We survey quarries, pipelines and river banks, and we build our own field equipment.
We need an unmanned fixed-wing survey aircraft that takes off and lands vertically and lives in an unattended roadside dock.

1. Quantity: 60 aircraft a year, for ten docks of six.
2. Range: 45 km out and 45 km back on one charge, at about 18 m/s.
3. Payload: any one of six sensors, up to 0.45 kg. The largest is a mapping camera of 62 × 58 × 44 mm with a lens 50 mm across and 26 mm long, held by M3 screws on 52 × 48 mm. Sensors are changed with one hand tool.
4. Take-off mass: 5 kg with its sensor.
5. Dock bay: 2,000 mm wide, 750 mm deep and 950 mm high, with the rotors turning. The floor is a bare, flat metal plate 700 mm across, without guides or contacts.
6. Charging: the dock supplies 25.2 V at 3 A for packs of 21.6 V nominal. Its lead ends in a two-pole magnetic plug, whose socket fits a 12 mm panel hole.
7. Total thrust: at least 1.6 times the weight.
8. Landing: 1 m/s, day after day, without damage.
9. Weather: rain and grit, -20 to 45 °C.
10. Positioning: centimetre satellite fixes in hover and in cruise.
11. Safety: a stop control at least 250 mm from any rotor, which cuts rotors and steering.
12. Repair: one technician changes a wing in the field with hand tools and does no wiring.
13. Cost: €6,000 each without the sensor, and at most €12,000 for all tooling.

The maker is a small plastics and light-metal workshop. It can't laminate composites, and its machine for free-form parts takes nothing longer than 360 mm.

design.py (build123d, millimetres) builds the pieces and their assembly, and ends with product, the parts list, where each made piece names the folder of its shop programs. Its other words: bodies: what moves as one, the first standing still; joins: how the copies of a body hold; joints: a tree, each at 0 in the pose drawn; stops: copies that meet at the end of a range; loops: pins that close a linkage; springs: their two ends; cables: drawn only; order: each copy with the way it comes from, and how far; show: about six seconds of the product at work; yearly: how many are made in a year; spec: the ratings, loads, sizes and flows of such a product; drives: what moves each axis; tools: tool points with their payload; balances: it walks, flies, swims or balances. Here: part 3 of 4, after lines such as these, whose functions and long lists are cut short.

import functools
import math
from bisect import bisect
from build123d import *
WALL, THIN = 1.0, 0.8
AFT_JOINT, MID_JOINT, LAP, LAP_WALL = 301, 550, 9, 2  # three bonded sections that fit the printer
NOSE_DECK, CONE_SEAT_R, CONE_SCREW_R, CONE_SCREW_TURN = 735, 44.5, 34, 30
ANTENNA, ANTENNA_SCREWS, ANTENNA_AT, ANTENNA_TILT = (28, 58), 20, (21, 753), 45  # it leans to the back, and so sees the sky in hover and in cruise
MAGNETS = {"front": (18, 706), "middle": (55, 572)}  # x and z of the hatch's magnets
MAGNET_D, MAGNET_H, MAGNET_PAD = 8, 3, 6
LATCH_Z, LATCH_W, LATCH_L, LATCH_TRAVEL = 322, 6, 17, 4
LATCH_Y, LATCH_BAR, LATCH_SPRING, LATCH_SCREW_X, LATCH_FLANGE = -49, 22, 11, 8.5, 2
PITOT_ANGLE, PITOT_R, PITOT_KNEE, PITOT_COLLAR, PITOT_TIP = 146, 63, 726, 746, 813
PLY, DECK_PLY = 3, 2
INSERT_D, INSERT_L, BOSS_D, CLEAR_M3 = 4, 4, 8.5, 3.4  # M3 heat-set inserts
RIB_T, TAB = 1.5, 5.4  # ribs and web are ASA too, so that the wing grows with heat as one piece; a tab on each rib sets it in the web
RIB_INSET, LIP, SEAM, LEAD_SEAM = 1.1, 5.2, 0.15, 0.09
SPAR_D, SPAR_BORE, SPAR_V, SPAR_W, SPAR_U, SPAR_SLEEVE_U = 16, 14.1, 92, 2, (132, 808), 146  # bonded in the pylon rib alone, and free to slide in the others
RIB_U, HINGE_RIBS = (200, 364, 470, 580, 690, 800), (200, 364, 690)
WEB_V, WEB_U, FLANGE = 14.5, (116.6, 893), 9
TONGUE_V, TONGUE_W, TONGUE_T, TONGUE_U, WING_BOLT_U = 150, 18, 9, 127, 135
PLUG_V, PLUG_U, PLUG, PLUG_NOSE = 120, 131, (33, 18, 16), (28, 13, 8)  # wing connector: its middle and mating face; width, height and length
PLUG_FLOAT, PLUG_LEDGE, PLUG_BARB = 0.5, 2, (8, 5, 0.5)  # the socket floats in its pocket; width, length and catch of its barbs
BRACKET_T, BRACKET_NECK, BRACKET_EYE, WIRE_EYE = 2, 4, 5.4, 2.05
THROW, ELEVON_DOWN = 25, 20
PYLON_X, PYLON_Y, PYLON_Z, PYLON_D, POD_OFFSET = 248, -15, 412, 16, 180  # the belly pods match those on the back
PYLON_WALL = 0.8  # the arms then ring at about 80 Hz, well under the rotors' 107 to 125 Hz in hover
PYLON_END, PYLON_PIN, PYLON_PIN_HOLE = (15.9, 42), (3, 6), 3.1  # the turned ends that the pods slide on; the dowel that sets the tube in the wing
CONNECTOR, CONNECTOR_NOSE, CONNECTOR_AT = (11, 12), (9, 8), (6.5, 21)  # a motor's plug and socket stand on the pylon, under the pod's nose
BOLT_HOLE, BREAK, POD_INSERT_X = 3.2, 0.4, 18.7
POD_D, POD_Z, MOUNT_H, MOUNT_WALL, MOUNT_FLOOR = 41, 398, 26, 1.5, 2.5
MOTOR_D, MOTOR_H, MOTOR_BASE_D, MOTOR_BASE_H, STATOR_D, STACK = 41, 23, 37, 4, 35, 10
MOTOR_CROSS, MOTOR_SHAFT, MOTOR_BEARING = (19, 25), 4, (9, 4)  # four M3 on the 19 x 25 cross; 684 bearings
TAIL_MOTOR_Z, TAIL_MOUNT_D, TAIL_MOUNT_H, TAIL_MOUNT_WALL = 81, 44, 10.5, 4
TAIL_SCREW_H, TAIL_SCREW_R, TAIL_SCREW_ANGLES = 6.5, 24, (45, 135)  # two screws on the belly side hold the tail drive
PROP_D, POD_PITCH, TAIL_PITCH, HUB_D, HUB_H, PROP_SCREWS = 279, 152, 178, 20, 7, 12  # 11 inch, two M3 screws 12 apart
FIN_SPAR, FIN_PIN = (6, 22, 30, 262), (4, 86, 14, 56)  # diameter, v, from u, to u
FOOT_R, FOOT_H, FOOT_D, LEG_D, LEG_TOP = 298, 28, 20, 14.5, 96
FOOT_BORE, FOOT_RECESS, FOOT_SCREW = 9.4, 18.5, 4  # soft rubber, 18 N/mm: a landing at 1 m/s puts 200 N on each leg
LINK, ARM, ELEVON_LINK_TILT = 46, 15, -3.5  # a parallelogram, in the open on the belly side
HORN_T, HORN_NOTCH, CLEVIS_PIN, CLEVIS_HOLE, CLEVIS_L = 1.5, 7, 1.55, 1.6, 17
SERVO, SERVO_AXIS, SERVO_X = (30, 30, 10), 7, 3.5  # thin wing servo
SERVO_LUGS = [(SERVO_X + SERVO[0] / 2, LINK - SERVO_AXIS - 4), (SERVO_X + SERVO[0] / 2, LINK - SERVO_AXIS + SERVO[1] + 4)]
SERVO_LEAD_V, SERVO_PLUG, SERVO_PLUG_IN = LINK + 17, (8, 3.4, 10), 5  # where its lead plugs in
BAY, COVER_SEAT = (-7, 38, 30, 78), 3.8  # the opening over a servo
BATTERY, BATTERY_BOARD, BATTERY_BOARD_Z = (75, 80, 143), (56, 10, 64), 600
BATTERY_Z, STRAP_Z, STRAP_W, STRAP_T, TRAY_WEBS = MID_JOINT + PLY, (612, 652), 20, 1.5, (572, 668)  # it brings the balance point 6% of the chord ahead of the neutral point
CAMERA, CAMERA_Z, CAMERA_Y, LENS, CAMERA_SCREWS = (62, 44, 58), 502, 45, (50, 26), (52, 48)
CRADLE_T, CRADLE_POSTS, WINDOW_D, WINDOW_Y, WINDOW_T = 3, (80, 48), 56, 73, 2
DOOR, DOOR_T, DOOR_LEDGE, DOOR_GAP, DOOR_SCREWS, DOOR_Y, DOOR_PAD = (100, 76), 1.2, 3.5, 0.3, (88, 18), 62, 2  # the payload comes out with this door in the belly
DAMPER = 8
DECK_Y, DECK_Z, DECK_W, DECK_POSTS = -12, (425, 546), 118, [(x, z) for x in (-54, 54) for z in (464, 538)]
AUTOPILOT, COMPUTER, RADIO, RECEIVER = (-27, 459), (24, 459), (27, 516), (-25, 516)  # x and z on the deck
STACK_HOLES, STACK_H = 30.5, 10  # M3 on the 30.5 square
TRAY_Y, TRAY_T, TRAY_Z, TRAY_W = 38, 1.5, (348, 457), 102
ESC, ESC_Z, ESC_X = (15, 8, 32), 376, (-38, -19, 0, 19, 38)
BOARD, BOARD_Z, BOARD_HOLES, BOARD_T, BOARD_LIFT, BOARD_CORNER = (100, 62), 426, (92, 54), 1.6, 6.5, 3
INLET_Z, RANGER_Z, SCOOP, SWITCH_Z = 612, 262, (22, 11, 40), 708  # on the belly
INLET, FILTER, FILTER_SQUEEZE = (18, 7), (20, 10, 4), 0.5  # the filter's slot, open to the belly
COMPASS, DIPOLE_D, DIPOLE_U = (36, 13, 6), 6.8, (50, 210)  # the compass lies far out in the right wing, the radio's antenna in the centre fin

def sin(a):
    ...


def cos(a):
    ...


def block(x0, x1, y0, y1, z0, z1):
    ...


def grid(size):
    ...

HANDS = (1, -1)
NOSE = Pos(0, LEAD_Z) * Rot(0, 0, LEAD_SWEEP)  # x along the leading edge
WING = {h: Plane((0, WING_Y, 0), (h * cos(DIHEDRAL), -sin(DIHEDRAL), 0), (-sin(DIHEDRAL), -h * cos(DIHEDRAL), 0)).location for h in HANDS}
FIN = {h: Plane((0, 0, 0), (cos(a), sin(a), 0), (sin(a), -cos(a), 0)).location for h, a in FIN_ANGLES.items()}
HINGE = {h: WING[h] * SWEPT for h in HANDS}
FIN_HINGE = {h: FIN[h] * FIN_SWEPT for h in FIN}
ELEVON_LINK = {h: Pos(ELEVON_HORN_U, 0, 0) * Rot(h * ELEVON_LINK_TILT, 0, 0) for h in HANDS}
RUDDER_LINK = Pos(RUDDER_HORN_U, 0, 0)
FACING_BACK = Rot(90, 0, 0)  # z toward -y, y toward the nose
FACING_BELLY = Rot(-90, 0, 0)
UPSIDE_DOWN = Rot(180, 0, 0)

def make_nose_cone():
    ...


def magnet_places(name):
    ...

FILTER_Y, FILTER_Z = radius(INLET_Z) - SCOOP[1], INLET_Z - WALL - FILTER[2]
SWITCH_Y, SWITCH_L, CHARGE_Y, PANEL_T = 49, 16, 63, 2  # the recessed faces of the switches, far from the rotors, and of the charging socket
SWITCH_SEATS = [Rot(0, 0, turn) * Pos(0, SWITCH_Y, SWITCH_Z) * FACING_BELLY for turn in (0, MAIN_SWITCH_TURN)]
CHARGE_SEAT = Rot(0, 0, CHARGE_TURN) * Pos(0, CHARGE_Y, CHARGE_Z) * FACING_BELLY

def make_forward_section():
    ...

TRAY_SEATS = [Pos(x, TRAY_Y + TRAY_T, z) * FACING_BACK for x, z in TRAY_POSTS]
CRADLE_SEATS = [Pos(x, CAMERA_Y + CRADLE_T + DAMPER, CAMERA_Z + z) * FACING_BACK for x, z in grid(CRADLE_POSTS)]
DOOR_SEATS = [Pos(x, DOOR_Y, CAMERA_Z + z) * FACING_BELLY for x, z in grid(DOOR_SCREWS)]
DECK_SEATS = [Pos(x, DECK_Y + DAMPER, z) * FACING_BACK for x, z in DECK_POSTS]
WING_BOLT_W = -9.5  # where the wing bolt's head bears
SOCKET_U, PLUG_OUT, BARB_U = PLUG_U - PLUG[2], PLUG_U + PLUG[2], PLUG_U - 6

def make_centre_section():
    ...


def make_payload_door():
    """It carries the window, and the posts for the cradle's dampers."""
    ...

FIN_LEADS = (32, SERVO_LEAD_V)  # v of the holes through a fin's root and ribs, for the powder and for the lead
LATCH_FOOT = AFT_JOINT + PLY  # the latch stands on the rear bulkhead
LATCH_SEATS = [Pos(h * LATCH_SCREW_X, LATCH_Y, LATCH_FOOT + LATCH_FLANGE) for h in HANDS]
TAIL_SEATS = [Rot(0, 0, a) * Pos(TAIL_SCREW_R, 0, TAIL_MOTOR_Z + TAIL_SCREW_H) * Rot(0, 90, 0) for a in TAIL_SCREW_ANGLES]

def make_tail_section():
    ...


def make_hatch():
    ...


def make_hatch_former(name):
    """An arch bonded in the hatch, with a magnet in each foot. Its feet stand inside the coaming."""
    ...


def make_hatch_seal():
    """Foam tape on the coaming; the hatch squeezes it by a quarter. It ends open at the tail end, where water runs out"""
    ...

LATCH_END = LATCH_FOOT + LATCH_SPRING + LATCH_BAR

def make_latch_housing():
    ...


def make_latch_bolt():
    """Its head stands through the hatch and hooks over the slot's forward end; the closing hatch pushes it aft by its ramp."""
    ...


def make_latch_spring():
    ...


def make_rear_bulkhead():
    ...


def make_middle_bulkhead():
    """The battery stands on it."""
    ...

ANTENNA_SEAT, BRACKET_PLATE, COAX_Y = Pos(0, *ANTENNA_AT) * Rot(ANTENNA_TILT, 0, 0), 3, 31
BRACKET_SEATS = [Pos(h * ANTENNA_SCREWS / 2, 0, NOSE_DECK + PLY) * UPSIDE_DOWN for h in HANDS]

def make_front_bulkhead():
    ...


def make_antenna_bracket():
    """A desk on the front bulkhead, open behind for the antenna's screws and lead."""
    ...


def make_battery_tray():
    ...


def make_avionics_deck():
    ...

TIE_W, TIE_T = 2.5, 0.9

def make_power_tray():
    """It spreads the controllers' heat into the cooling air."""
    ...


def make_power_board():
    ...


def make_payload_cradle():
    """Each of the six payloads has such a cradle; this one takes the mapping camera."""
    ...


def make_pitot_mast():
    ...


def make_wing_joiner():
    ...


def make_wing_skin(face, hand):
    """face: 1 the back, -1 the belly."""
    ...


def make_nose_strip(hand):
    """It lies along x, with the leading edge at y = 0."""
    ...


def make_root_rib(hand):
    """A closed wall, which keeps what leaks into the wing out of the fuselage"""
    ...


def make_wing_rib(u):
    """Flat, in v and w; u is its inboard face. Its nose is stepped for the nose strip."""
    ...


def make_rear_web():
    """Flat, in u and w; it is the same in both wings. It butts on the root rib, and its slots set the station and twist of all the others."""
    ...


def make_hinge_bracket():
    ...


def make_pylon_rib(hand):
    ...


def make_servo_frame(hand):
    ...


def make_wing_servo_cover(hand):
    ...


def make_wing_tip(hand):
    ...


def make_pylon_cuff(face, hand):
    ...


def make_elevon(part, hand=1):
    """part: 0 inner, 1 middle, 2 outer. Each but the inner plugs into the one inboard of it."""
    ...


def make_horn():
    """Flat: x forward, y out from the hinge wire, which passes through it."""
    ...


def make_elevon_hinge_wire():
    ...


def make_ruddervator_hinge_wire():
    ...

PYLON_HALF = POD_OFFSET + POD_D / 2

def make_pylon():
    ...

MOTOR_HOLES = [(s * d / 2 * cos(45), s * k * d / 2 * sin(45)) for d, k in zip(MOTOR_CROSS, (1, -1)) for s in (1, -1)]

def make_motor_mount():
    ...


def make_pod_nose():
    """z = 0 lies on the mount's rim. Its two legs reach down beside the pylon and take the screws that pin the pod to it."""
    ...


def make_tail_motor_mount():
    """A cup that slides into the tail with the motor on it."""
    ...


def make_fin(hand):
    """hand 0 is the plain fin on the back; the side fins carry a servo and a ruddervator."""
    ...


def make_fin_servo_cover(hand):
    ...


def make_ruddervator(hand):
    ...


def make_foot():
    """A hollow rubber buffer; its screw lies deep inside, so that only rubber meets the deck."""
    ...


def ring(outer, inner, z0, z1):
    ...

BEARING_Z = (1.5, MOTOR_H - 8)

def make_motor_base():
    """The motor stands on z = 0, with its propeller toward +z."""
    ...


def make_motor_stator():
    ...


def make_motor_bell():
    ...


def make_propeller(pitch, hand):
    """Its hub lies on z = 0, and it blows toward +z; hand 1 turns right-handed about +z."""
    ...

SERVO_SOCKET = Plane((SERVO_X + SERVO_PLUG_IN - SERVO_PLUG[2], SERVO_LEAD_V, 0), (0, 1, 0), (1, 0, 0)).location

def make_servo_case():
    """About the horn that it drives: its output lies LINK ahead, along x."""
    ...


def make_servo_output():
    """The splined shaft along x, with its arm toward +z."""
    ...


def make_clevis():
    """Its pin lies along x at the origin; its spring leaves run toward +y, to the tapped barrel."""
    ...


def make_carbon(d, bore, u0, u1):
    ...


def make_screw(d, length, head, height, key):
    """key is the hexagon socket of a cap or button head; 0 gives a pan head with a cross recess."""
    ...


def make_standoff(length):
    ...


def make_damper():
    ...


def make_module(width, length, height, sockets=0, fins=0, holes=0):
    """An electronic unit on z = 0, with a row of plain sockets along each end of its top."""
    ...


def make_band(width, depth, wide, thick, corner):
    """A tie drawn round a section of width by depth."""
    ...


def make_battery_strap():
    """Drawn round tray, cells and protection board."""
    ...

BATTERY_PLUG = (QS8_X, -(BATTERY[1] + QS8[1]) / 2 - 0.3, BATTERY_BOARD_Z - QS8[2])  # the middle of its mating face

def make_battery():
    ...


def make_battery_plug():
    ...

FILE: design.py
def make_plug(width, height, length):
    """A connector body along z, keyed by two bevelled corners. Its pins are left out"""
    with BuildPart() as plug:
        with BuildSketch():
            Rectangle(width, height)
            chamfer(vertices().group_by(Axis.X)[-1], height / 4)
        extrude(amount=length)
    return plug.part


def make_wing_plug():
    """z = 0 is the mating face, with the wing toward +z. Its tapered nose finds the floating socket before the contacts meet."""
    with BuildPart() as plug:
        add(Pos(0, 0, -PLUG_NOSE[2]) * make_plug(*PLUG_NOSE))
        chamfer(plug.edges().group_by(Axis.Z)[0], 1.5)
        add(make_plug(*PLUG))
    return plug.part


def make_wing_socket():
    width, length, catch = PLUG_BARB
    face, back = PLUG[1] / 2, BARB_U - PLUG_U
    with BuildPart() as socket:
        add(Pos(0, 0, -PLUG[2]) * make_plug(*PLUG))
        with BuildSketch(Plane.YZ):
            Polygon((face - 1, back), (face - 1, back - length), (face, back - length), (face + PLUG_FLOAT + catch, back), align=None)
            mirror(about=Plane.YZ)
        extrude(amount=width / 2, both=True)
        add(Pos(0, 0, -PLUG_NOSE[2] - 0.2) * make_plug(*[size + 0.2 for size in PLUG_NOSE]), mode=Mode.SUBTRACT)
    return socket.part


def make_camera():
    """Its front face lies on z = 0, with the lens toward +z."""
    with BuildPart() as camera:
        with BuildSketch():
            RectangleRounded(CAMERA[0], CAMERA[2], 2.5)
        extrude(amount=-CAMERA[1])
        add([ring(LENS[0], 0, 0, LENS[1] - 8), ring(LENS[0] - 4, 0, LENS[1] - 8, LENS[1])])
        add(ring(LENS[0] - 16, 0, LENS[1] - 2, LENS[1]), mode=Mode.SUBTRACT)
        add([Pos(x, y) * ring(3, 0, -7, 0) for x, y in grid(CAMERA_SCREWS)], mode=Mode.SUBTRACT)
    return camera.part


def make_antenna():
    with BuildPart() as antenna:
        add(ring(ANTENNA[0], 0, 0, ANTENNA[1]))
        fillet(antenna.edges().group_by(Axis.Z)[-1], 6)
        add(ring(8, 0, -7, 0))
        add([Pos(h * ANTENNA_SCREWS / 2, 0) * ring(3, 0, 0, 7) for h in HANDS], mode=Mode.SUBTRACT)
    return antenna.part


def make_pitot():
    with BuildPart() as pitot:
        add(ring(4, 0, 0, PITOT_TIP - PITOT_COLLAR))
        fillet(pitot.edges().group_by(Axis.Z)[-1], 1.2)
        add(ring(3.9, 0, -12, 0))
        add(ring(1.4, 0, -12, PITOT_TIP - PITOT_COLLAR), mode=Mode.SUBTRACT)
    return pitot.part


PITOT_SLEEVE, STREAMER, STREAMER_LEAN, STREAMER_EYE = (11, 10), (14, 66, 0.8), 6, 4
KEY_RING, KEY_RING_WIRE, LANYARD_R, LANYARD_L = 15, 1.2, 5.5, 22


def make_pitot_sleeve():
    """It sits on the probe, and its lanyard carries the streamer's ring."""
    with BuildPart() as sleeve:
        add(ring(PITOT_SLEEVE[0], 4, 0, PITOT_SLEEVE[1]))
        with BuildSketch(Plane.XZ):
            SlotCenterPoint((LANYARD_R, (3 - LANYARD_L) / 2), (LANYARD_R, 3), 3.6)
            with Locations((LANYARD_R, -LANYARD_L)):
                Circle(KEY_RING_WIRE / 2 + 0.1, mode=Mode.SUBTRACT)
        extrude(amount=0.6, both=True)
    return sleeve.part


def make_streamer_ring():
    with BuildPart() as key_ring:
        Torus(KEY_RING / 2, KEY_RING_WIRE / 2)
    return key_ring.part


def make_streamer():
    """The tag that hangs on the pitot while the aircraft is stored; it comes off with the sleeve before flight. Its eye is at the origin."""
    width, length, thickness = STREAMER
    with BuildPart() as streamer:
        with BuildSketch(Plane.XZ):
            Polygon((-3, 4), (-width / 2, -6), (-width / 2, 4 - length), (width / 2, 4 - length), (width / 2, -6), (3, 4), align=None)
            Circle(STREAMER_EYE / 2, mode=Mode.SUBTRACT)
        extrude(amount=thickness / 2, both=True)
    return streamer.part


PYLON_CAP, PYLON_CAP_RIB = (0.8, 4), 0.25  # flange and spigot; the rib is squeezed in the tube


def make_pylon_cap():
    """It closes the tube. z = 0 lies on the tube's end."""
    bore = PYLON_D - 2 * PYLON_WALL
    with BuildPart() as cap:
        add([ring(PYLON_D, 0, 0, PYLON_CAP[0]), ring(bore - 0.4, 0, -PYLON_CAP[1], 0), ring(bore + 2 * PYLON_CAP_RIB, 0, -2.8, -1.2)])
        add(ring(bore - 3, 0, -PYLON_CAP[1], 0), mode=Mode.SUBTRACT)
    return cap.part


def connector_nose(grown=0.0):
    """The round nose of a motor's plug, keyed by a flat."""
    d, length = CONNECTOR_NOSE
    return ring(d + grown, 0, -length, 0) - block(0.35 * d + grown / 2, d, -d, d, -length - 1, 1)


def make_motor_socket():
    with BuildPart() as socket:
        add(ring(CONNECTOR[0], 0, -CONNECTOR[1], 0))
        add(connector_nose(), mode=Mode.SUBTRACT)
    return socket.part


def make_motor_plug():
    with BuildPart() as plug:
        add([ring(CONNECTOR[0], 0, 0, CONNECTOR[1]), connector_nose(0.06)])
    return plug.part


def make_inlet_filter():
    """It is pushed into its slot across the inlet, and keeps grit and insects out."""
    with BuildPart() as pad:
        with BuildSketch():
            Rectangle(FILTER[0] + 2 * FILTER_SQUEEZE, FILTER[1], align=(Align.CENTER, Align.MIN))
        extrude(amount=FILTER[2] + 2 * FILTER_SQUEEZE)
    return pad.part


def make_switch():
    with BuildPart() as switch:
        add([ring(14, 0, 0, 1.5), ring(9, 0, 1.5, 3.5), ring(12, 0, -SWITCH_L, 0)])
    return switch.part


def make_charging_socket():
    """The dock's lead holds on it by a magnet; its two contacts are left out"""
    with BuildPart() as socket:
        add([ring(16, 0, 0, 3), ring(12, 0, -SWITCH_L, 0)])
        add(ring(12, 0, 1, 3), mode=Mode.SUBTRACT)
    return socket.part


def make_dowel(d, length):
    with BuildPart() as dowel:
        add(ring(d, 0, 0, length))
        chamfer(dowel.edges().filter_by(GeomType.CIRCLE), 0.3)
    return dowel.part


def make_nut(d, flats, height):
    with BuildPart() as nut:
        with BuildSketch():
            RegularPolygon(flats / 2, 6, major_radius=False)
            Circle(d / 2, mode=Mode.SUBTRACT)
        extrude(amount=height)
    return nut.part


# ---------------------------------------------------------------- where the copies sit

AUTOPILOT_SIZE, COMPUTER_SIZE, RADIO_SIZE, RECEIVER_SIZE = (39, 54, 17), (42, 55, 13), (30, 46, 12), (40, 43, 10)
RANGER, RANGER_Y, AIRSPEED, AIRSPEED_Y = (16, 8, 10), 46.5, (20, 14, 8), -19
DECK_TOP, BOARD_Y, ROD_L = DECK_Y - DECK_PLY, TRAY_Y - BOARD_LIFT, 24
PODS = [Pos(h * PYLON_X, PYLON_Y + side * POD_OFFSET, POD_Z) * Rot(0, 0, 90 - 90 * side) for h in HANDS for side in (-1, 1)]  # +y toward the pylon's end
POD_SIDES = [pod * Pos(0, 0, PYLON_Z - POD_Z) * Rot(0, 90 * h, 0) for pod in PODS for h in HANDS]
MOTORS = [pod * UPSIDE_DOWN for pod in PODS] + [Pos(0, 0, TAIL_MOTOR_Z) * UPSIDE_DOWN]
ROTORS = ["right back rotor", "right belly rotor", "left back rotor", "left belly rotor", "tail rotor"]
TURNS = [1, -1, -1, 1, 1]  # neighbours turn opposite ways
PROPELLERS = [motor * Pos(0, 0, MOTOR_H) for motor in MOTORS]
MOTOR_FLOORS = [pod * Pos(0, 0, MOUNT_FLOOR) for pod in PODS] + [Pos(0, 0, TAIL_MOTOR_Z + MOUNT_FLOOR)]
CONNECTORS = [pod * Pos(0, CONNECTOR_AT[0], CONNECTOR_AT[1] + CONNECTOR[1]) * UPSIDE_DOWN for pod in PODS]

FEET = [FIN[h] * Pos(FOOT_R, 0, 0) * Rot(-90, 0, 0) for h in FIN]
SURFACES = ["right elevon", "left elevon", "right ruddervator", "left ruddervator"]
# Each linkage: its place, and its hand; its arms point to the belly
LINKAGES = [(HINGE[h] * ELEVON_LINK[h], h) for h in HANDS] + [(FIN_HINGE[h] * RUDDER_LINK, h) for h in HANDS]
ON_DECK = [Pos(x, DECK_TOP - lift, z) * FACING_BACK for (x, z), lift in ((AUTOPILOT, 0), (COMPUTER, STACK_H), (RADIO, 0), (RECEIVER, 0))]
STACK_SEATS = [Pos(COMPUTER[0] + x, DECK_TOP, COMPUTER[1] + z) * FACING_BACK for x, z in grid((STACK_HOLES, STACK_HOLES))]
BOARD_SEATS = [Pos(x, TRAY_Y + TRAY_T, BOARD_Z + z) * FACING_BACK for x, z in grid(BOARD_HOLES)]
CONE_SEATS = [Pos(0, 0, NOSE_DECK + PLY) * p * UPSIDE_DOWN for p in PolarLocations(CONE_SCREW_R, 3, CONE_SCREW_TURN).locations]
MAST = Rot(0, 0, PITOT_ANGLE)
RING_HANGS = MAST * Pos(PITOT_R + LANYARD_R, 0, PITOT_COLLAR - LANYARD_L)


def across(u, thickness, side):
    """Stands a flat piece square to a hinge line, from u outboard, with its y toward side."""
    return Plane((u if side > 0 else u + thickness, 0, 0), (0, 1, 0), (side, 0, 0)).location


def toward(side):
    return Pos() if side > 0 else UPSIDE_DOWN


WING_CONNECTORS = [HINGE[h] * Pos(0, PLUG_V, h * SPAR_W) * across(PLUG_U, 0, 1) for h in HANDS]
COMPASS_SEAT = HINGE[1] * Pos(0, PLUG_V + 2, SPAR_W + 0.3) * across(RIB_U[-1] + RIB_T, 0, 1)


if __name__ == "__main__":
    short_screw, long_screw, m3_insert = make_screw(3, 6, 5.7, 1.65, 2), make_screw(3, 8, 5.7, 1.65, 2), ring(INSERT_D, 3, -INSERT_L, 0)
    prop_screw, pod_screw, wing_bolt = make_screw(3, 10, 5.5, 3, 2.5), make_screw(3, 16, 5.7, 1.65, 2), make_screw(3, 12, 5.7, 1.65, 2)
    servo_screw, latch_screw = make_screw(2, 8, 4, 1.6, 0), make_screw(2.2, 9.5, 4.2, 1.8, 0)
    ribs, web, bracket, horn = {u: make_wing_rib(u) for u in RIB_U}, make_rear_web(), make_hinge_bracket(), make_horn()
    inner_elevon, outer_elevon, elevon_wire, rudder_wire = make_elevon(0), make_elevon(2), make_elevon_hinge_wire(), make_ruddervator_hinge_wire()
    spar, fin_spar, fin_pin = make_carbon(SPAR_D, SPAR_BORE, *SPAR_U), make_carbon(FIN_SPAR[0], 4, *FIN_SPAR[2:]), make_carbon(FIN_PIN[0], 0, *FIN_PIN[2:])
    pylon, mount, pod_nose, foot = make_pylon(), make_motor_mount(), make_pod_nose(), make_foot()
    foot_screw, foot_washer, pylon_pin, servo_plug = make_screw(FOOT_SCREW, 16, 7.6, 2.2, 2.5), ring(9, 4.3, 0, 0.8), make_dowel(*PYLON_PIN), make_plug(*SERVO_PLUG)
    base, stator, bell, bearing = make_motor_base(), make_motor_stator(), make_motor_bell(), ring(MOTOR_BEARING[0], MOTOR_SHAFT, 0, MOTOR_BEARING[1])
    right_prop, left_prop = make_propeller(POD_PITCH, 1), make_propeller(POD_PITCH, -1)
    servo, output, clevis, pushrod, m2_insert = make_servo_case(), make_servo_output(), make_clevis(), ring(2, 0, -ROD_L, 0), ring(3, 2, -3, 0)
    controller, tie, strap = make_module(ESC[0], ESC[2], ESC[1], fins=5), make_band(ESC[0] + 0.1, ESC[1] + TRAY_T + 0.04, TIE_W, TIE_T, 0.05), make_battery_strap()
    wing_plug, wing_socket, magnet = make_wing_plug(), make_wing_socket(), ring(MAGNET_D, 0, 0, MAGNET_H)
    lock_nut, panel_nut, pylon_cap, motor_socket, motor_plug = make_nut(2, 4, 1.6), make_nut(12, 14, 2), make_pylon_cap(), make_motor_socket(), make_motor_plug()
    damper, standoff, board_standoff, m4_insert = make_damper(), make_standoff(STACK_H), ring(4.2, 3, 0, BOARD_LIFT + TRAY_T), ring(FOOT_SCREW + 1, FOOT_SCREW, -6, 0)
    assembly = Compound(children=[
        Pos() * make_tail_section(),  # Tail section-1
        Pos() * make_centre_section(),  # Centre section-1
        Pos() * make_forward_section(),  # Forward section-1
        Pos() * make_nose_cone(),  # Nose cone-1
        Pos() * make_hatch(),  # Hatch-1
        Pos() * make_hatch_seal(),  # Hatch seal-1
        Pos() * make_hatch_former("front"),  # Front hatch former-1
        Pos() * make_hatch_former("middle"),  # Middle hatch former-1
        *[p * Pos(0, y, 0) * FACING_BACK * magnet for y in (MAGNET_H, -SEAM) for name in MAGNETS for p in magnet_places(name)],  # Magnet
        Pos() * make_latch_housing(),  # Latch housing-1
        Pos() * make_latch_bolt(),  # Latch bolt-1
        Pos(0, LATCH_Y, LATCH_FOOT) * make_latch_spring(),  # Latch spring-1
        *[seat * latch_screw for seat in LATCH_SEATS],  # Latch screw
        Pos(0, 0, AFT_JOINT) * make_rear_bulkhead(),  # Rear bulkhead-1
        Pos(0, 0, MID_JOINT) * make_middle_bulkhead(),  # Middle bulkhead-1
        Pos(0, 0, NOSE_DECK) * make_front_bulkhead(),  # Front bulkhead-1
        *[seat * m3_insert for seat in CONE_SEATS],  # Cone insert
        *[seat * Pos(0, 0, PLY) * long_screw for seat in CONE_SEATS],  # Cone screw
        Pos() * make_antenna_bracket(),  # Antenna bracket-1
        *[seat * m3_insert for seat in BRACKET_SEATS],  # Bracket insert
        *[seat * Pos(0, 0, PLY) * long_screw for seat in BRACKET_SEATS],  # Bracket screw
        ANTENNA_SEAT * make_antenna(),  # Satellite antenna-1
        *[ANTENNA_SEAT * Pos(h * ANTENNA_SCREWS / 2, 0, -BRACKET_PLATE) * UPSIDE_DOWN * long_screw for h in HANDS],  # Antenna screw
        Pos(0, AIRSPEED_Y, NOSE_DECK) * UPSIDE_DOWN * make_module(*AIRSPEED),  # Airspeed sensor-1
        MAST * make_pitot_mast(),  # Pitot mast-1
        MAST * Pos(PITOT_R, 0, PITOT_COLLAR) * make_pitot(),  # Pitot probe-1
        MAST * Pos(PITOT_R, 0, PITOT_COLLAR) * make_pitot_sleeve(),  # Pitot sleeve-1
        RING_HANGS * Pos(0, 0, -KEY_RING / 2) * Rot(0, 90, 0) * make_streamer_ring(),  # Streamer ring-1
        RING_HANGS * Pos(0, 0, -KEY_RING) * Rot(0, -STREAMER_LEAN, 0) * Pos(0, 0, (KEY_RING_WIRE - STREAMER_EYE) / 2 + 0.05) * make_streamer(),  # Streamer-1
        Pos(0, BATTERY[1] / 2 + PLY, 0) * FACING_BACK * make_battery_tray(),  # Battery tray-1
        Pos(0, 0, BATTERY_Z) * make_battery(),  # Battery-1
        Pos(BATTERY_PLUG) * make_battery_plug(),  # Battery plug-1
        *[Pos(0, 0, z) * strap for z in STRAP_Z],  # Battery strap
        Pos(0, FILTER_Y, FILTER_Z - FILTER_SQUEEZE) * make_inlet_filter(),  # Inlet filter-1
        *[seat * m3_insert for seat in TRAY_SEATS + DECK_SEATS + DOOR_SEATS],  # Fuselage insert
        Pos() * make_payload_door(),  # Payload door-1
        *[seat * m3_insert for seat in CRADLE_SEATS],  # Door insert
        *[seat * Pos(0, 0, DOOR_PAD) * short_screw for seat in DOOR_SEATS],  # Door screw
        *[seat * damper for seat in CRADLE_SEATS + DECK_SEATS],  # Damper
        Pos(0, CAMERA_Y + CRADLE_T, CAMERA_Z) * FACING_BACK * make_payload_cradle(),  # Payload cradle-1
        Pos(0, CAMERA_Y, CAMERA_Z) * FACING_BELLY * make_camera(),  # Camera-1
        *[Pos(x, CAMERA_Y + CRADLE_T, CAMERA_Z + z) * FACING_BELLY * long_screw for x, z in grid(CAMERA_SCREWS)],  # Camera screw
        *[seat * Pos(0, 0, DAMPER + CRADLE_T) * short_screw for seat in CRADLE_SEATS],  # Cradle screw
        Pos(0, WINDOW_Y, CAMERA_Z) * FACING_BELLY * ring(WINDOW_D, 0, 0, WINDOW_T),  # Camera window-1
        Pos(0, DECK_Y, 0) * FACING_BACK * make_avionics_deck(),  # Avionics deck-1
        *[seat * Pos(0, 0, DAMPER + DECK_PLY) * short_screw for seat in DECK_SEATS],  # Deck screw
        ON_DECK[0] * make_module(*AUTOPILOT_SIZE, sockets=5),  # Autopilot-1
        ON_DECK[1] * make_module(*COMPUTER_SIZE, sockets=3, fins=9, holes=STACK_HOLES),  # Companion computer-1
        ON_DECK[2] * make_module(*RADIO_SIZE, sockets=3, fins=9),  # Telemetry radio-1
        ON_DECK[3] * make_module(*RECEIVER_SIZE, sockets=3),  # Satellite receiver-1
        *[seat * standoff for seat in STACK_SEATS],  # Computer standoff
        *[seat * end * short_screw for end in (Pos(0, 0, -DECK_PLY) * UPSIDE_DOWN, Pos(0, 0, STACK_H + BOARD_T)) for seat in STACK_SEATS],  # Computer screw
        Pos(0, TRAY_Y + TRAY_T, 0) * FACING_BACK * make_power_tray(),  # Power tray-1
        *[seat * Pos(0, 0, TRAY_T) * short_screw for seat in TRAY_SEATS],  # Tray screw
        *[Pos(x, TRAY_Y, ESC_Z) * FACING_BACK * controller for x in ESC_X],  # Motor controller
        *[Pos(x, TRAY_Y + (TRAY_T - ESC[1]) / 2, ESC_Z) * tie for x in ESC_X],  # Cable tie
        *[seat * board_standoff for seat in BOARD_SEATS],  # Board standoff
        Pos(0, BOARD_Y, BOARD_Z) * FACING_BACK * make_power_board(),  # Power board-1
        *[seat * Pos(0, 0, TRAY_T + BOARD_LIFT + BOARD_T) * short_screw for seat in BOARD_SEATS],  # Board screw
        SWITCH_SEATS[0] * make_switch(),  # Arming switch-1
        SWITCH_SEATS[1] * make_switch(),  # Main switch-1
        CHARGE_SEAT * make_charging_socket(),  # Charging socket-1
        *[seat * Pos(0, 0, -PANEL_T) * UPSIDE_DOWN * panel_nut for seat in (*SWITCH_SEATS, CHARGE_SEAT)],  # Switch nut
        COMPASS_SEAT * make_module(*COMPASS),  # Compass-1
        FIN_HINGE[0] * Pos(0, FIN_LEADS[1], 0) * make_carbon(DIPOLE_D, 0, *DIPOLE_U),  # Telemetry antenna-1
        Pos(0, RANGER_Y, RANGER_Z + WALL) * make_module(*RANGER),  # Range sensor-1
        Pos() * make_wing_joiner(),  # Wing joiner-1
        *[place * wing_socket for place in WING_CONNECTORS],  # Wing socket
        *[place * wing_plug for place in WING_CONNECTORS],  # Wing plug
        *[HINGE[h] * Pos(WING_BOLT_U, TONGUE_V, h * (SPAR_W - TONGUE_T / 2)) * toward(-h) * m3_insert for h in HANDS],  # Wing insert
        *[HINGE[h] * Pos(WING_BOLT_U, TONGUE_V, h * WING_BOLT_W) * toward(-h) * wing_bolt for h in HANDS],  # Wing bolt
        *[HINGE[h] * Pos(0, SPAR_V, h * SPAR_W) * spar for h in HANDS],  # Spar
        HINGE[1] * make_wing_skin(1, 1),  # Right back skin-1
        HINGE[1] * make_wing_skin(-1, 1),  # Right belly skin-1
        HINGE[-1] * make_wing_skin(1, -1),  # Left back skin-1
        HINGE[-1] * make_wing_skin(-1, -1),  # Left belly skin-1
        WING[1] * NOSE * make_nose_strip(1),  # Right nose strip-1
        WING[-1] * NOSE * make_nose_strip(-1),  # Left nose strip-1
        HINGE[1] * make_root_rib(1),  # Right root rib-1
        HINGE[-1] * make_root_rib(-1),  # Left root rib-1
        HINGE[1] * make_pylon_rib(1),  # Right pylon rib-1
        HINGE[-1] * make_pylon_rib(-1),  # Left pylon rib-1
        *[HINGE[h] * across(RIB_U[0], RIB_T, h) * ribs[RIB_U[0]] for h in HANDS],  # Rib A
        *[HINGE[h] * across(RIB_U[1], RIB_T, h) * ribs[RIB_U[1]] for h in HANDS],  # Rib B
        *[HINGE[h] * across(RIB_U[2], RIB_T, h) * ribs[RIB_U[2]] for h in HANDS],  # Rib C
        *[HINGE[h] * across(RIB_U[3], RIB_T, h) * ribs[RIB_U[3]] for h in HANDS],  # Rib D
        *[HINGE[h] * across(RIB_U[4], RIB_T, h) * ribs[RIB_U[4]] for h in HANDS],  # Rib E
        *[HINGE[h] * across(RIB_U[5], RIB_T, h) * ribs[RIB_U[5]] for h in HANDS],  # Rib F
        *[HINGE[h] * Pos(0, WEB_V + RIB_T * (h > 0), 0) * Rot(90 * h, 0, 0) * web for h in HANDS],  # Rear web
        *[HINGE[h] * across(u + RIB_T, BRACKET_T, 1) * bracket for h in HANDS for u in HINGE_RIBS],  # Hinge bracket
        HINGE[1] * make_servo_frame(1),  # Right servo frame-1
        HINGE[-1] * make_servo_frame(-1),  # Left servo frame-1
        HINGE[1] * make_wing_servo_cover(1),  # Right wing servo cover-1
        HINGE[-1] * make_wing_servo_cover(-1),  # Left wing servo cover-1
        WING[1] * make_wing_tip(1),  # Right wing tip-1
        WING[-1] * make_wing_tip(-1),  # Left wing tip-1
        WING[1] * make_pylon_cuff(1, 1),  # Right back cuff-1
        WING[1] * make_pylon_cuff(-1, 1),  # Right belly cuff-1
        WING[-1] * make_pylon_cuff(1, -1),  # Left back cuff-1
        WING[-1] * make_pylon_cuff(-1, -1),  # Left belly cuff-1
        *[HINGE[h] * inner_elevon for h in HANDS],  # Inner elevon
        HINGE[1] * make_elevon(1, 1),  # Right middle elevon-1
        HINGE[-1] * make_elevon(1, -1),  # Left middle elevon-1
        *[HINGE[h] * outer_elevon for h in HANDS],  # Outer elevon
        *[HINGE[h] * elevon_wire for h in HANDS],  # Elevon hinge wire
        FIN_HINGE[1] * make_fin(1),  # Right fin-1
        FIN_HINGE[-1] * make_fin(-1),  # Left fin-1
        FIN_HINGE[0] * make_fin(0),  # Centre fin-1
        *[FIN_HINGE[h] * Pos(0, FIN_SPAR[1], 0) * fin_spar for h in FIN],  # Fin spar
        *[FIN_HINGE[h] * Pos(0, FIN_PIN[1], 0) * fin_pin for h in FIN],  # Fin pin
        FIN_HINGE[1] * make_ruddervator(1),  # Right ruddervator-1
        FIN_HINGE[-1] * make_ruddervator(-1),  # Left ruddervator-1
        *[FIN_HINGE[h] * rudder_wire for h in HANDS],  # Ruddervator hinge wire
        FIN_HINGE[1] * make_fin_servo_cover(1),  # Right fin servo cover-1
        FIN_HINGE[-1] * make_fin_servo_cover(-1),  # Left fin servo cover-1
        *[place * foot for place in FEET],  # Foot
        *[place * Pos(0, 0, FOOT_RECESS) * UPSIDE_DOWN * foot_washer for place in FEET],  # Foot washer
        *[place * Pos(0, 0, FOOT_RECESS - 0.8) * UPSIDE_DOWN * foot_screw for place in FEET],  # Foot screw
        *[place * Pos(0, 0, FOOT_H) * UPSIDE_DOWN * m4_insert for place in FEET],  # Foot insert
        *[link * servo for link, hand in LINKAGES],  # Servo
        *[link * Pos(0, LINK, 0) * toward(-hand) * output for link, hand in LINKAGES],  # Servo arm
        *[link * SERVO_SOCKET * servo_plug for link, hand in LINKAGES],  # Servo plug
        *[link * Pos(x, y, hand) * toward(-hand) * m2_insert for link, hand in LINKAGES for x, y in SERVO_LUGS],  # Servo insert
        *[link * Pos(x, y, -hand * COVER_SEAT) * toward(-hand) * servo_screw for link, hand in LINKAGES for x, y in SERVO_LUGS],  # Servo screw
        *[link * across(-HORN_T / 2, HORN_T, -hand) * horn for link, hand in LINKAGES],  # Horn
        *[link * Pos(0, y, -hand * ARM) * Rot(0, 0, turn) * clevis for link, hand in LINKAGES for y, turn in ((0, 0), (LINK, 180))],  # Clevis
        *[link * Pos(0, (LINK + ROD_L) / 2, -hand * ARM) * FACING_BELLY * pushrod for link, hand in LINKAGES],  # Pushrod
        *[link * Pos(0, y, -hand * ARM) * facing * lock_nut for link, hand in LINKAGES for y, facing in ((CLEVIS_L, FACING_BELLY), (LINK - CLEVIS_L, FACING_BACK))],  # Lock nut
        *[Pos(h * PYLON_X, PYLON_Y, PYLON_Z) * Rot(0, 0, 90 - 90 * h) * pylon for h in HANDS],  # Pylon
        *[Pos(h * PYLON_X, PYLON_Y + side * PYLON_HALF, PYLON_Z) * Rot(-90 * side, 0, 0) * pylon_cap for h in HANDS for side in (-1, 1)],  # Pylon cap
        *[Pos(h * (PYLON_X + PYLON_D / 2 - 2), PYLON_Y, PYLON_Z) * Rot(0, 90 * h, 0) * pylon_pin for h in HANDS],  # Pylon pin
        *[pod * mount for pod in PODS],  # Motor mount
        *[pod * Pos(0, 0, MOUNT_H) * pod_nose for pod in PODS],  # Pod nose
        *[side * Pos(0, 0, POD_INSERT_X) * m3_insert for side in POD_SIDES],  # Pod insert
        *[side * Pos(0, 0, POD_D / 2) * pod_screw for side in POD_SIDES],  # Pod screw
        *[place * motor_socket for place in CONNECTORS],  # Motor socket
        *[place * motor_plug for place in CONNECTORS],  # Motor plug
        Pos(0, 0, TAIL_MOTOR_Z) * make_tail_motor_mount(),  # Tail motor mount-1
        *[seat * short_screw for seat in TAIL_SEATS],  # Tail screw
        *[motor * base for motor in MOTORS],  # Motor base
        *[motor * stator for motor in MOTORS],  # Motor stator
        *[motor * Pos(0, 0, z) * bearing for motor in MOTORS for z in BEARING_Z],  # Motor bearing
        *[motor * bell for motor in MOTORS],  # Motor bell
        *[floor * Pos(x, y) * short_screw for floor in MOTOR_FLOORS for x, y in MOTOR_HOLES],  # Motor screw
        *[PROPELLERS[k] * right_prop for k in (0, 3)],  # Right-hand propeller
        *[PROPELLERS[k] * left_prop for k in (1, 2)],  # Left-hand propeller
        PROPELLERS[4] * make_propeller(TAIL_PITCH, 1),  # Tail propeller-1
        *[p * Pos(h * PROP_SCREWS / 2, 0, HUB_H) * prop_screw for p in PROPELLERS for h in HANDS],  # Propeller screw
    ])


# ---------------------------------------------------------------- the product

def copies(piece, *numbers):
    return [f"{piece}-{n}" for n in numbers]


def batch(piece, size, k=0):
    """The k-th lot of size copies."""
    return copies(piece, *range(size * k + 1, size * (k + 1) + 1))


def point(place, *at):
    return [round(c, 3) for c in (place * Pos(*at)).position]


def way(place, *direction):
    return [round(c, 6) for c in (place * Pos(*direction)).position - place.position]


def made(material, finish, *names, **more):
    return {name: {"folder": name.lower().replace(" ", "_"), "material": material, "finish": finish, **more} for name in names}


def bought(what, *names, **more):
    return {name: {"bought": what, **more} for name in names}


def thread(d, pitch, a, b, male=False):
    return {"male": male, "d": d, "pitch": pitch, "from": list(a), "to": list(b)}


def sided(*names):
    return [f"{side} {name}" for name in names for side in ("Right", "Left")]


WHITE, NYLON, BLACK = "#eef0f3 paint", "#e4e2dc plastic", "black plastic"
MOTOR = "brushless outrunner motor 3510, 600 KV, 22 V 500 W, 22 A, and 27 A for 10 s"
WING_SERVO = "thin wing servo 30 x 30 x 10, metal gears 300:1, ball-raced, with a socket for its lead, 7.4 V, 0.9 N m"
WARNING_TAG = "pitot sleeve with lanyard, split ring and warning streamer"
PANEL_THREAD = thread(12, 0.75, (0, 0, 0), (0, 0, -9), male=True)
PIECES = {
    **made("PA12", WHITE, "Tail section", "Centre section", "Forward section", "Payload door", "Centre fin", "Inner elevon", "Outer elevon",
           *sided("wing tip", "middle elevon", "fin", "ruddervator", "wing servo cover", "fin servo cover")),
    **made("PA12", "#e9e8ea plastic", *sided("back cuff", "belly cuff")),
    **made("PA12", "#dedcda paint", "Pod nose"),
    **made("PA12", "#16171c paint", "Nose cone"),
    **made("PA12", "#b01e28 paint", "Latch bolt"),
    **made("PA12", NYLON, "Front hatch former", "Middle hatch former", "Latch housing", "Payload cradle", "Antenna bracket", *sided("root rib", "pylon rib", "servo frame")),
    **made("ASA", WHITE, "Hatch", *sided("back skin", "belly skin")),
    **made("ASA", "white plastic", *sided("nose strip"), "Rear web", *[f"Rib {k}" for k in "ABCDEF"]),
    **made("plywood", "plywood", "Rear bulkhead", "Middle bulkhead", "Front bulkhead", "Battery tray", "Avionics deck"),
    **made("aluminium 5052-H32", "aluminium", "Power tray"),
    **made("aluminium 5052-H32", "black anodised", "Horn", "Hinge bracket"),
    **made("stainless steel 304", WHITE, "Pitot mast"),
    **made("aluminium 6061-T6", "black anodised", "Pylon", "Wing joiner"),
    **made("aluminium 6061-T6", "black anodised", "Tail motor mount",
           threads=[thread(3, 0.5, *[(r * cos(a), r * sin(a), TAIL_SCREW_H) for r in (TAIL_MOUNT_D / 2, TAIL_MOUNT_D / 2 - TAIL_MOUNT_WALL)]) for a in TAIL_SCREW_ANGLES]),
    **made("aluminium 6061-T6", "#dedcda paint", "Motor mount"),
    **made("stainless steel 304", "stainless steel", "Elevon hinge wire", "Ruddervator hinge wire", "Latch spring"),
    **made("rubber EPDM", "black rubber", "Foot"),
    **made("FR4", "green", "Power board"),
    **bought(MOTOR, "Motor base", material="aluminium 7075", finish="black anodised", grams=12, threads=[thread(3, 0.5, (x, -y, 0), (x, -y, MOTOR_BASE_H)) for x, y in MOTOR_HOLES]),
    **bought(MOTOR, "Motor stator", material="copper on silicon steel", finish="copper", grams=50),
    **bought(MOTOR, "Motor bearing", material="steel", finish="steel", grams=1),
    **bought(MOTOR, "Motor bell", material="aluminium and steel", finish="black anodised", grams=32, threads=[thread(3, 0.5, (h * PROP_SCREWS / 2, 0, MOTOR_H), (h * PROP_SCREWS / 2, 0, MOTOR_H - 3.7)) for h in HANDS]),
    **bought("carbon propeller 11 x 6, right-hand", "Right-hand propeller", material="carbon fibre", finish=BLACK, grams=12),
    **bought("carbon propeller 11 x 6, left-hand", "Left-hand propeller", material="carbon fibre", finish=BLACK, grams=12),
    **bought("carbon propeller 11 x 7, right-hand", "Tail propeller", material="carbon fibre", finish=BLACK, grams=14),
    **bought(WING_SERVO, "Servo", material="aluminium", finish="#b8322c anodised", grams=22),
    **bought(WING_SERVO, "Servo arm", material="aluminium", finish="aluminium", grams=1.5),
    **bought("servo plug, keyed, 3 poles", "Servo plug", material="PA6", finish=BLACK, grams=0.3),
    **bought("spring-steel clevis clip M2, for a 1.6 hole", "Clevis", material="spring steel", finish="blackened steel", grams=0.8, flexible=True, threads=[thread(2, 0.4, (0, CLEVIS_L, 0), (0, 10, 0))]),
    **bought(f"ROD M2x{ROD_L}", "Pushrod"),
    **bought("carbon fibre tube 16 x 14, telescoping", "Spar", material="carbon fibre", finish=BLACK, grams=47),
    **bought("carbon fibre tube 6 x 4", "Fin spar", material="carbon fibre", finish=BLACK, grams=5.5),
    **bought("carbon fibre rod 4", "Fin pin", material="carbon fibre", finish=BLACK, grams=0.8),
    **bought("lithium-ion battery pack 6S4P 21700, 21.6 V 20 Ah 140 A, with protection board, thermistor and QS8 socket", "Battery", material="lithium-ion cells", finish="#27508f plastic", grams=1800),
    **bought("QS8 anti-spark plug, 150 A", "Battery plug", material="PA6", finish=BLACK, grams=25),
    **bought("hook-and-loop battery strap 20 x 400", "Battery strap", material="fabric", finish="black fabric", grams=6, flexible=True),
    **bought("brushless speed controller 40 A, 6S, opto-isolated input, bullet sockets for the motor", "Motor controller", material="aluminium and FR4", finish="#30343a anodised", grams=11),
    **bought("cable tie 2.5 x 100", "Cable tie", material="PA6", finish="white plastic", grams=0.2, flexible=True),
    **bought("autopilot with gyroscopes, accelerometers and barometer, 5 V 2 W", "Autopilot", material="aluminium and FR4", finish="#d9771e anodised", grams=42),
    **bought("three-axis magnetometer with CAN bus, 5 V 0.2 W", "Compass", material="FR4", finish=BLACK, grams=4),
    **bought("companion computer with heat sink, 5 V 6 W", "Companion computer", material="aluminium and FR4", finish="black anodised", grams=38),
    **bought("telemetry radio 868 MHz, 5 V 3 W", "Telemetry radio", material="aluminium and FR4", finish="aluminium", grams=18),
    **bought("half-wave sleeve dipole antenna 868 MHz, 6.8 x 160", "Telemetry antenna", material="ABS", finish=BLACK, grams=8),
    **bought("RTK satellite receiver, 5 V 1 W", "Satellite receiver", material="ABS and FR4", finish="#3a3d42 plastic", grams=20),
    **bought("helical multi-band satellite antenna 28 x 58", "Satellite antenna", material="ABS", finish=BLACK, grams=20, threads=[thread(3, 0.5, (h * ANTENNA_SCREWS / 2, 0, 0), (h * ANTENNA_SCREWS / 2, 0, 7)) for h in HANDS]),
    **bought("differential airspeed sensor, 5 V", "Airspeed sensor", material="FR4", finish="green plastic", grams=4),
    **bought("laser range sensor with last-return mode, 5 V", "Range sensor", material="ABS", finish=BLACK, grams=4),
    **bought("pitot-static probe 4 mm", "Pitot probe", material="aluminium", finish="aluminium", grams=3),
    **bought(WARNING_TAG, "Pitot sleeve", material="rubber", finish="black rubber", grams=0.6),
    **bought(WARNING_TAG, "Streamer ring", material="stainless steel", finish="stainless steel", grams=0.4),
    **bought(WARNING_TAG, "Streamer", material="fabric", finish="#a3262c fabric", grams=1, flexible=True),
    **bought("ribbed push-in cap for tube 16 x 0.8", "Pylon cap", material="rubber EPDM", finish="black rubber", grams=0.5),
    **bought("open-cell filter foam, 20 pores an inch", "Inlet filter", material="foam", finish="black foam", grams=0.1),
    **bought("self-adhesive seal tape 3 x 1.5, extra soft closed-cell EPDM foam, 14 kPa at a quarter squeezed", "Hatch seal", material="foam", finish="black foam", grams=0.6),
    **bought("round motor connector socket, keyed, 3 x 30 A", "Motor socket", material="PA6", finish="yellow plastic", grams=2),
    **bought("round motor connector plug, keyed, 3 x 30 A", "Motor plug", material="PA6", finish="yellow plastic", grams=2),
    **bought("mapping camera 26 MP with 25 mm lens, 12 V 6 W", "Camera", material="aluminium", finish="black anodised", grams=330, threads=[thread(3, 0.5, (x, y, 0), (x, y, -7)) for x, y in grid(CAMERA_SCREWS)]),
    **bought(f"optical window {WINDOW_D} x {WINDOW_T}", "Camera window", material="glass", finish="clear", grams=12),
    **bought("latching push switch 12 mm, sealed, red, 36 V 2 A", "Arming switch", material="stainless steel", finish="red anodised", grams=7, threads=[PANEL_THREAD]),
    **bought("latching push switch 12 mm, sealed, black, 36 V 2 A", "Main switch", material="stainless steel", finish="black anodised", grams=7, threads=[PANEL_THREAD]),
    **bought("magnetic charging socket 12 mm, sealed, 2 poles, 36 V 5 A", "Charging socket", material="PA6", finish=BLACK, grams=5, threads=[PANEL_THREAD]),
    **bought("panel nut M12 x 0.75", "Switch nut", material="brass", finish="nickel", grams=1, threads=[thread(12, 0.75, (0, 0, 0), (0, 0, 2))]),
    **bought("blind-mate wing connector socket, snap-in and floating, keyed, 6 x 30 A and 7 signal poles", "Wing socket", material="PA6", finish="yellow plastic", grams=9),
    **bought("blind-mate wing connector plug, keyed, 6 x 30 A and 7 signal poles", "Wing plug", material="PA6", finish="yellow plastic", grams=9),
    **bought("rubber buffer mount 8 x 8 M3, stud and tapped hole", "Damper", material="rubber", finish="black rubber", grams=1.5, threads=[thread(3, 0.5, (0, 0, 0), (0, 0, -5), male=True), thread(3, 0.5, (0, 0, DAMPER), (0, 0, DAMPER - 4.5))]),
    **bought(f"hexagon standoff M3 x {STACK_H}, female-female", "Computer standoff", material="aluminium", finish="aluminium", grams=0.5, threads=[thread(3, 0.5, (0, 0, 0), (0, 0, STACK_H))]),
    **bought("STANDOFF M3x8", "Board standoff"),
    **bought(f"MAGNET {MAGNET_D}x{MAGNET_H}", "Magnet"),
    **bought("INSERT M3x4", "Cone insert", "Bracket insert", "Fuselage insert", "Door insert", "Wing insert", "Pod insert"),
    **bought("INSERT M2x3", "Servo insert"),
    **bought("INSERT M4x6", "Foot insert"),
    **bought("ISO7380 M3x6", "Motor screw", "Cradle screw", "Deck screw", "Tray screw", "Board screw", "Computer screw", "Door screw", "Tail screw"),
    **bought("ISO7380 M3x8", "Cone screw", "Bracket screw", "Antenna screw", "Camera screw"),
    **bought("ISO7380 M4x16", "Foot screw"),
    **bought("ISO7089 M4", "Foot washer"),
    **bought("ISO2338 3x6", "Pylon pin"),
    **bought("ISO7380 M3x12", "Wing bolt"),
    **bought("ISO7380 M3x16", "Pod screw"),
    **bought("ISO4762 M3x10", "Propeller screw", finish="blackened steel"),
    **bought("ISO4032 M2", "Lock nut"),
    **bought("ISO7045 M2x8", "Servo screw"),
    **bought("TAPPING 2.2x9.5", "Latch screw"),
}

UP, DOWN, BACK, BELLY = [0, 0, 1], [0, 0, -1], [0, -1, 0], [0, 1, 0]
PROPELLER_NAMES = ["Right-hand propeller-1", "Left-hand propeller-1", "Left-hand propeller-2", "Right-hand propeller-2", "Tail propeller-1"]
SURFACE_PIECES = [[f"Inner elevon-{n}", f"{side} middle elevon-1", f"Outer elevon-{n}"] for n, side in ((1, "Right"), (2, "Left"))] + [["Right ruddervator-1"], ["Left ruddervator-1"]]

BODIES, JOINTS, LOOPS, DRIVES = {"airframe": [], "latch": ["Latch bolt-1"]}, [], [], []
for k, name in enumerate(ROTORS):
    BODIES[name] = [f"Motor bell-{k + 1}", PROPELLER_NAMES[k], *batch("Propeller screw", 2, k)]
    JOINTS.append({"name": name, "type": "hinge", "on": "airframe", "moves": name, "at": point(MOTORS[k], 0, 0, MOTOR_H / 2), "axis": [0, 0, -TURNS[k]]})
    DRIVES.append({"joint": name, "by": [f"Motor stator-{k + 1}", f"Motor bell-{k + 1}"], "rated": 0.33, "peak": 0.42, "speed": 63000})  # 27 A gives the peak, and 22 N of thrust
for k, (name, (link, hand)) in enumerate(zip(SURFACES, LINKAGES)):
    axis, swing = way(link, hand, 0, 0), [-THROW, ELEVON_DOWN if k < 2 else THROW]  # positive is trailing edge toward the belly
    BODIES.update({name: [*SURFACE_PIECES[k], f"Horn-{k + 1}"], f"{name} arm": [f"Servo arm-{k + 1}"], f"{name} rod": [f"Pushrod-{k + 1}", *batch("Clevis", 2, k), *batch("Lock nut", 2, k)]})
    JOINTS += [{"name": name, "type": "hinge", "on": "airframe", "moves": name, "at": point(link, 0, 0, 0), "axis": axis, "range": swing},
               {"name": f"{name} servo", "type": "hinge", "on": "airframe", "moves": f"{name} arm", "at": point(link, SERVO_X, LINK, 0), "axis": axis},
               {"name": f"{name} clevis", "type": "hinge", "on": f"{name} arm", "moves": f"{name} rod", "at": point(link, 0, LINK, -hand * ARM), "axis": axis}]
    LOOPS.append({"between": [f"{name} rod", name], "at": point(link, 0, 0, -hand * ARM), "axis": axis})
    DRIVES.append({"joint": name, "by": [f"Servo-{k + 1}", f"Servo arm-{k + 1}"], "rated": 0.3, "peak": 0.9, "speed": 400})
JOINTS.append({"name": "hatch latch", "type": "slide", "on": "airframe", "moves": "latch", "at": [0, LATCH_Y, LATCH_END - LATCH_BAR / 2], "axis": DOWN, "range": [0, LATCH_TRAVEL]})


def joined(how, piece, *others):
    return [[piece, other, how] for other in others]


def put(pieces, direction=None, travel=40, **more):
    return {"put": [pieces] if isinstance(pieces, str) else pieces, **({"from": direction, "travel": travel} if direction else {}), **more}


def motor_steps(k, carrier):
    unit = [f"Motor base-{k + 1}", f"Motor stator-{k + 1}", *batch("Motor bearing", 2, k), f"Motor bell-{k + 1}"]
    return [put(carrier), put(unit, DOWN), put(batch("Motor screw", 4, k), UP)]


def rod_group(k):
    ends = [put(piece, way(LINKAGES[k][0], 0, end, 0), 20) for name in ("Lock nut", "Clevis") for piece, end in zip(batch(name, 2, k), (-1, 1))]
    return {"group": f"{SURFACES[k]} pushrod", "steps": [put(f"Pushrod-{k + 1}"), *ends]}


def servo_group(k):
    return {"group": f"{SURFACES[k]} servo", "steps": [put([f"Servo-{k + 1}", f"Servo arm-{k + 1}"]), put(f"Servo plug-{k + 1}", way(LINKAGES[k][0], -1, 0, 0), 15)]}


def panel_steps(part, nut, seat, out):
    """A panel part goes in from outside, and its nut through the section's open end."""
    return [put(part, way(seat, 0, 0, 1)), put(nut, path=[[20 * c for c in way(seat, 0, 0, -1)], [60 * c for c in out]])]


def servo_steps(k):
    out = way(LINKAGES[k][0], 0, 0, -LINKAGES[k][1])
    return [put(batch("Servo insert", 2, k), out), put(f"@{SURFACES[k]} servo", out)]


# Screws that go into metal or inserts have a thread-locker, which isn't listed
# An elevon's hinge wire lies captive between fuselage and wing tip, and is drawn out once the wing is off. A ruddervator's is held by a drop of silicone in its groove.
JOINS = [
    *joined("glue", "Centre section-1", "Tail section-1", "Forward section-1", "Middle bulkhead-1", "Wing joiner-1", "Hatch seal-1"), *joined("snap", "Centre section-1", *batch("Wing socket", 2)), ["Payload door-1", "Camera window-1", "glue"],
    *joined("glue", "Tail section-1", "Rear bulkhead-1", "Range sensor-1", *batch("Fin spar", 3), *batch("Fin pin", 3)),
    *joined("glue", "Forward section-1", "Front bulkhead-1", "Battery tray-1", "Pitot mast-1", "Hatch seal-1", *batch("Magnet", 4)), ["Inlet filter-1", "Forward section-1", "press"],
    *joined("glue", "Hatch-1", "Front hatch former-1", "Middle hatch former-1"),
    *joined("glue", "Front hatch former-1", *copies("Magnet", 5, 6)), *joined("glue", "Middle hatch former-1", *copies("Magnet", 7, 8)),
    *[[f"Magnet-{n}", f"Magnet-{n + 4}", "magnet"] for n in range(1, 5)],
    *joined("glue", "Avionics deck-1", "Autopilot-1", "Telemetry radio-1", "Satellite receiver-1"),  # double-sided foam tape, which a thread cuts free, as under the airspeed sensor and the range sensor
    ["Airspeed sensor-1", "Front bulkhead-1", "glue"], ["Pitot probe-1", "Pitot mast-1", "glue"], ["Battery plug-1", "Battery-1", "press"],
    ["Compass-1", "Rib F-1", "glue"], ["Telemetry antenna-1", "Centre fin-1", "glue"], *[[f"Servo plug-{n}", f"Servo-{n}", "press"] for n in range(1, 5)],
    ["Pitot sleeve-1", "Pitot probe-1", "press"],  # rubber, pulled off by hand before flight
    # Every insert is knurled and melted in, here and in wings and fins; the board's standoffs clinch into the tray; plugs hold by their contacts
    *joined("press", "Nose cone-1", *batch("Cone insert", 3)), *joined("press", "Antenna bracket-1", *batch("Bracket insert", 2)),
    *joined("press", "Centre section-1", *batch("Fuselage insert", 12)), *joined("press", "Payload door-1", *batch("Door insert", 4)), *joined("press", "Power tray-1", *batch("Board standoff", 4)),
    *[join for n in (1, 2) for join in joined("tie", f"Battery strap-{n}", "Battery-1", "Battery tray-1")],
    *[join for n in range(1, 6) for join in joined("tie", f"Cable tie-{n}", f"Motor controller-{n}", "Power tray-1")],
    *[join for k in range(4) for join in joined("press", f"Pod nose-{k + 1}", *batch("Pod insert", 2, k))],
    *[[f"Motor plug-{n}", f"Motor socket-{n}", "press"] for n in range(1, 5)],
    *[[f"Motor mount-{k + 1}", f"Pylon-{k // 2 + 1}", "glue"] for k in range(4)],  # a low-strength retaining compound, which a twist of the hand frees
]
WING_GROUPS, FIN_GROUPS, MOUNTING, POD_STEPS = [], [], [], []
for k, (h, side) in enumerate(zip(HANDS, ("Right", "Left"))):
    n, place = k + 1, HINGE[h]
    outboard, inboard, aft, back, belly = way(place, 1, 0, 0), way(place, -1, 0, 0), way(place, 0, -1, 0), way(place, 0, 0, h), way(place, 0, 0, -h)
    root, pylon_rib, frame, tip, cover, strip = (f"{side} {name}-1" for name in ("root rib", "pylon rib", "servo frame", "wing tip", "wing servo cover", "nose strip"))
    ribs, skins, cuffs = [f"Rib {letter}-{n}" for letter in "ABCDEF"], [f"{side} belly skin-1", f"{side} back skin-1"], [f"{side} belly cuff-1", f"{side} back cuff-1"]
    inner, middle, outer = SURFACE_PIECES[k]
    JOINS += [[f"Spar-{n}", pylon_rib, "glue"], *joined("glue", f"Rear web-{n}", pylon_rib, frame, *ribs), *joined("glue", strip, *ribs), *joined("glue", middle, inner, outer, f"Horn-{n}"),
              *[join for skin in skins for join in joined("glue", skin, root, pylon_rib, frame, tip, strip, f"Rear web-{n}", *ribs)], [*skins, "glue"], *[[a, b, "glue"] for a, b in zip(skins, cuffs)],
              *[[bracket, ribs[RIB_U.index(u)], "glue"] for bracket, u in zip(batch("Hinge bracket", 3, k), HINGE_RIBS)],
              *joined("glue", pylon_rib, f"Pylon-{n}", f"Pylon pin-{n}"), *joined("press", f"Pylon-{n}", *batch("Pylon cap", 2, k)), [root, f"Wing plug-{n}", "glue"], [root, f"Wing insert-{n}", "press"],
              *joined("press", frame, *batch("Servo insert", 2, k))]
    WING_GROUPS += [
        {"group": f"{side} elevon", "steps": [put(middle), put(inner, inboard), put(outer, outboard), put(f"Horn-{n}", way(LINKAGES[k][0], 0, 0, -h))]}, rod_group(k), servo_group(k),
        {"group": f"{side} wing", "steps": [
            put(f"Spar-{n}"), put(root, inboard), put(f"Wing insert-{n}", belly), put(f"Wing plug-{n}", inboard), put([ribs[0], pylon_rib, frame, *ribs[1:]], outboard, 700),
            put(batch("Hinge bracket", 3, k), back), put(f"Rear web-{n}", aft), put(strip, way(WING[h] * NOSE, 0, 1, 0)), *[put("Compass-1", outboard)] * (h > 0), *servo_steps(k),
            put(skins[0], belly), put(f"@{side} elevon", aft), put(tip, outboard), put(f"Elevon hinge wire-{n}", inboard, 865),
            put(cuffs[0], belly), put(f"Pylon-{n}", BACK, 280), put(f"Pylon pin-{n}", path=[[8 * h, 0, 0], [0, -60, 0]]),
            put(skins[1], path=[[12 * c for c in back], [0, -220, 0]]), put(cuffs[1], BACK, 220),
            put(cover, belly), put(batch("Servo screw", 2, k), way(LINKAGES[k][0], 0, 0, -h)), put(f"@{SURFACES[k]} pushrod", belly)]}]
    MOUNTING += [put(f"@{side} wing", outboard, 140), put(f"Wing bolt-{n}", belly)]
    for pod, out in ((2 * k, BACK), (2 * k + 1, BELLY)):
        sides = [way(place, 0, 0, 1) for place in POD_SIDES[2 * pod:2 * pod + 2]]
        WING_GROUPS += [{"group": f"{ROTORS[pod]} drive", "steps": motor_steps(pod, f"Motor mount-{pod + 1}")},
                        {"group": f"{ROTORS[pod]} nose", "steps": [put(f"Pod nose-{pod + 1}"), *[put(*step) for step in zip(batch("Pod insert", 2, pod), sides)]]}]
        POD_STEPS += [put(f"@{ROTORS[pod]} drive", out, 60), put(f"Motor plug-{pod + 1}", UP), put(f"Motor socket-{pod + 1}", UP), put(f"@{ROTORS[pod]} nose", UP),
                      *[put(*step) for step in zip(batch("Pod screw", 2, pod), sides)], put(f"Pylon cap-{pod + 1}", out)]
for k, (h, side) in enumerate(zip(FIN, ("Right", "Left", "Centre"))):
    n, place, blade = k + 1, FIN_HINGE[h], f"{side} fin-1"
    inboard, hidden = way(place, -1, 0, 0), way(place, 0, 0, -h)
    JOINS += [*joined("glue", blade, "Tail section-1", f"Fin spar-{n}", f"Fin pin-{n}"), [blade, f"Foot insert-{n}", "press"]]
    steps = [put(blade), put([f"Fin spar-{n}", f"Fin pin-{n}"], inboard, 300), put(f"Foot insert-{n}", DOWN), *[put(f"{piece}-{n}", DOWN) for piece in ("Foot", "Foot washer", "Foot screw")]]
    if h:
        surface = f"{side} ruddervator-1"
        JOINS += [[surface, f"Horn-{n + 2}", "glue"], [blade, f"Ruddervator hinge wire-{n}", "glue"], *joined("press", blade, *batch("Servo insert", 2, k + 2))]
        FIN_GROUPS += [{"group": f"{side} ruddervator", "steps": [put(surface), put(f"Horn-{n + 2}", hidden)]}, rod_group(k + 2), servo_group(k + 2)]
        steps += [*servo_steps(k + 2), put(f"{side} fin servo cover-1", hidden), put(batch("Servo screw", 2, k + 2), hidden), put(f"@{side} ruddervator", way(place, 0, -1, 0)),
                  put(f"Ruddervator hinge wire-{n}", way(place, 1, 0, 0), 270), put(f"@{SURFACES[k + 2]} pushrod", hidden)]
    else:
        steps.append(put("Telemetry antenna-1", inboard, 180))
    FIN_GROUPS.append({"group": f"{side} fin", "steps": steps})
    MOUNTING.insert(k, put(f"@{side} fin", way(place, 1, 0, 0), 60))

# The leads are laid in a wing before its back skin closes it, and in a fin before it is bonded on; the steps leave them out
ORDER = [
    {"group": "tail drive", "steps": motor_steps(4, "Tail motor mount-1")},
    {"group": "latch", "steps": [put("Latch housing-1"), put("Latch bolt-1", DOWN), put("Latch spring-1", DOWN)]},
    {"group": "centre", "steps": [
        put("Centre section-1"), put(batch("Fuselage insert", 8), BACK, 160), put(batch("Fuselage insert", 4, 2), BELLY), *panel_steps("Charging socket-1", "Switch nut-3", CHARGE_SEAT, DOWN),
        put("Wing joiner-1", DOWN, 90), put("Middle bulkhead-1", UP), *[put(f"Wing socket-{k + 1}", way(HINGE[h], 1, 0, 0)) for k, h in enumerate(HANDS)]]},
    {"group": "cone", "steps": [put("Nose cone-1"), put(batch("Cone insert", 3), DOWN)]},
    {"group": "antenna", "steps": [put("Antenna bracket-1"), put(batch("Bracket insert", 2), DOWN), put("Satellite antenna-1", way(ANTENNA_SEAT, 0, 0, 1)), put(batch("Antenna screw", 2), way(ANTENNA_SEAT, 0, 0, -1))]},
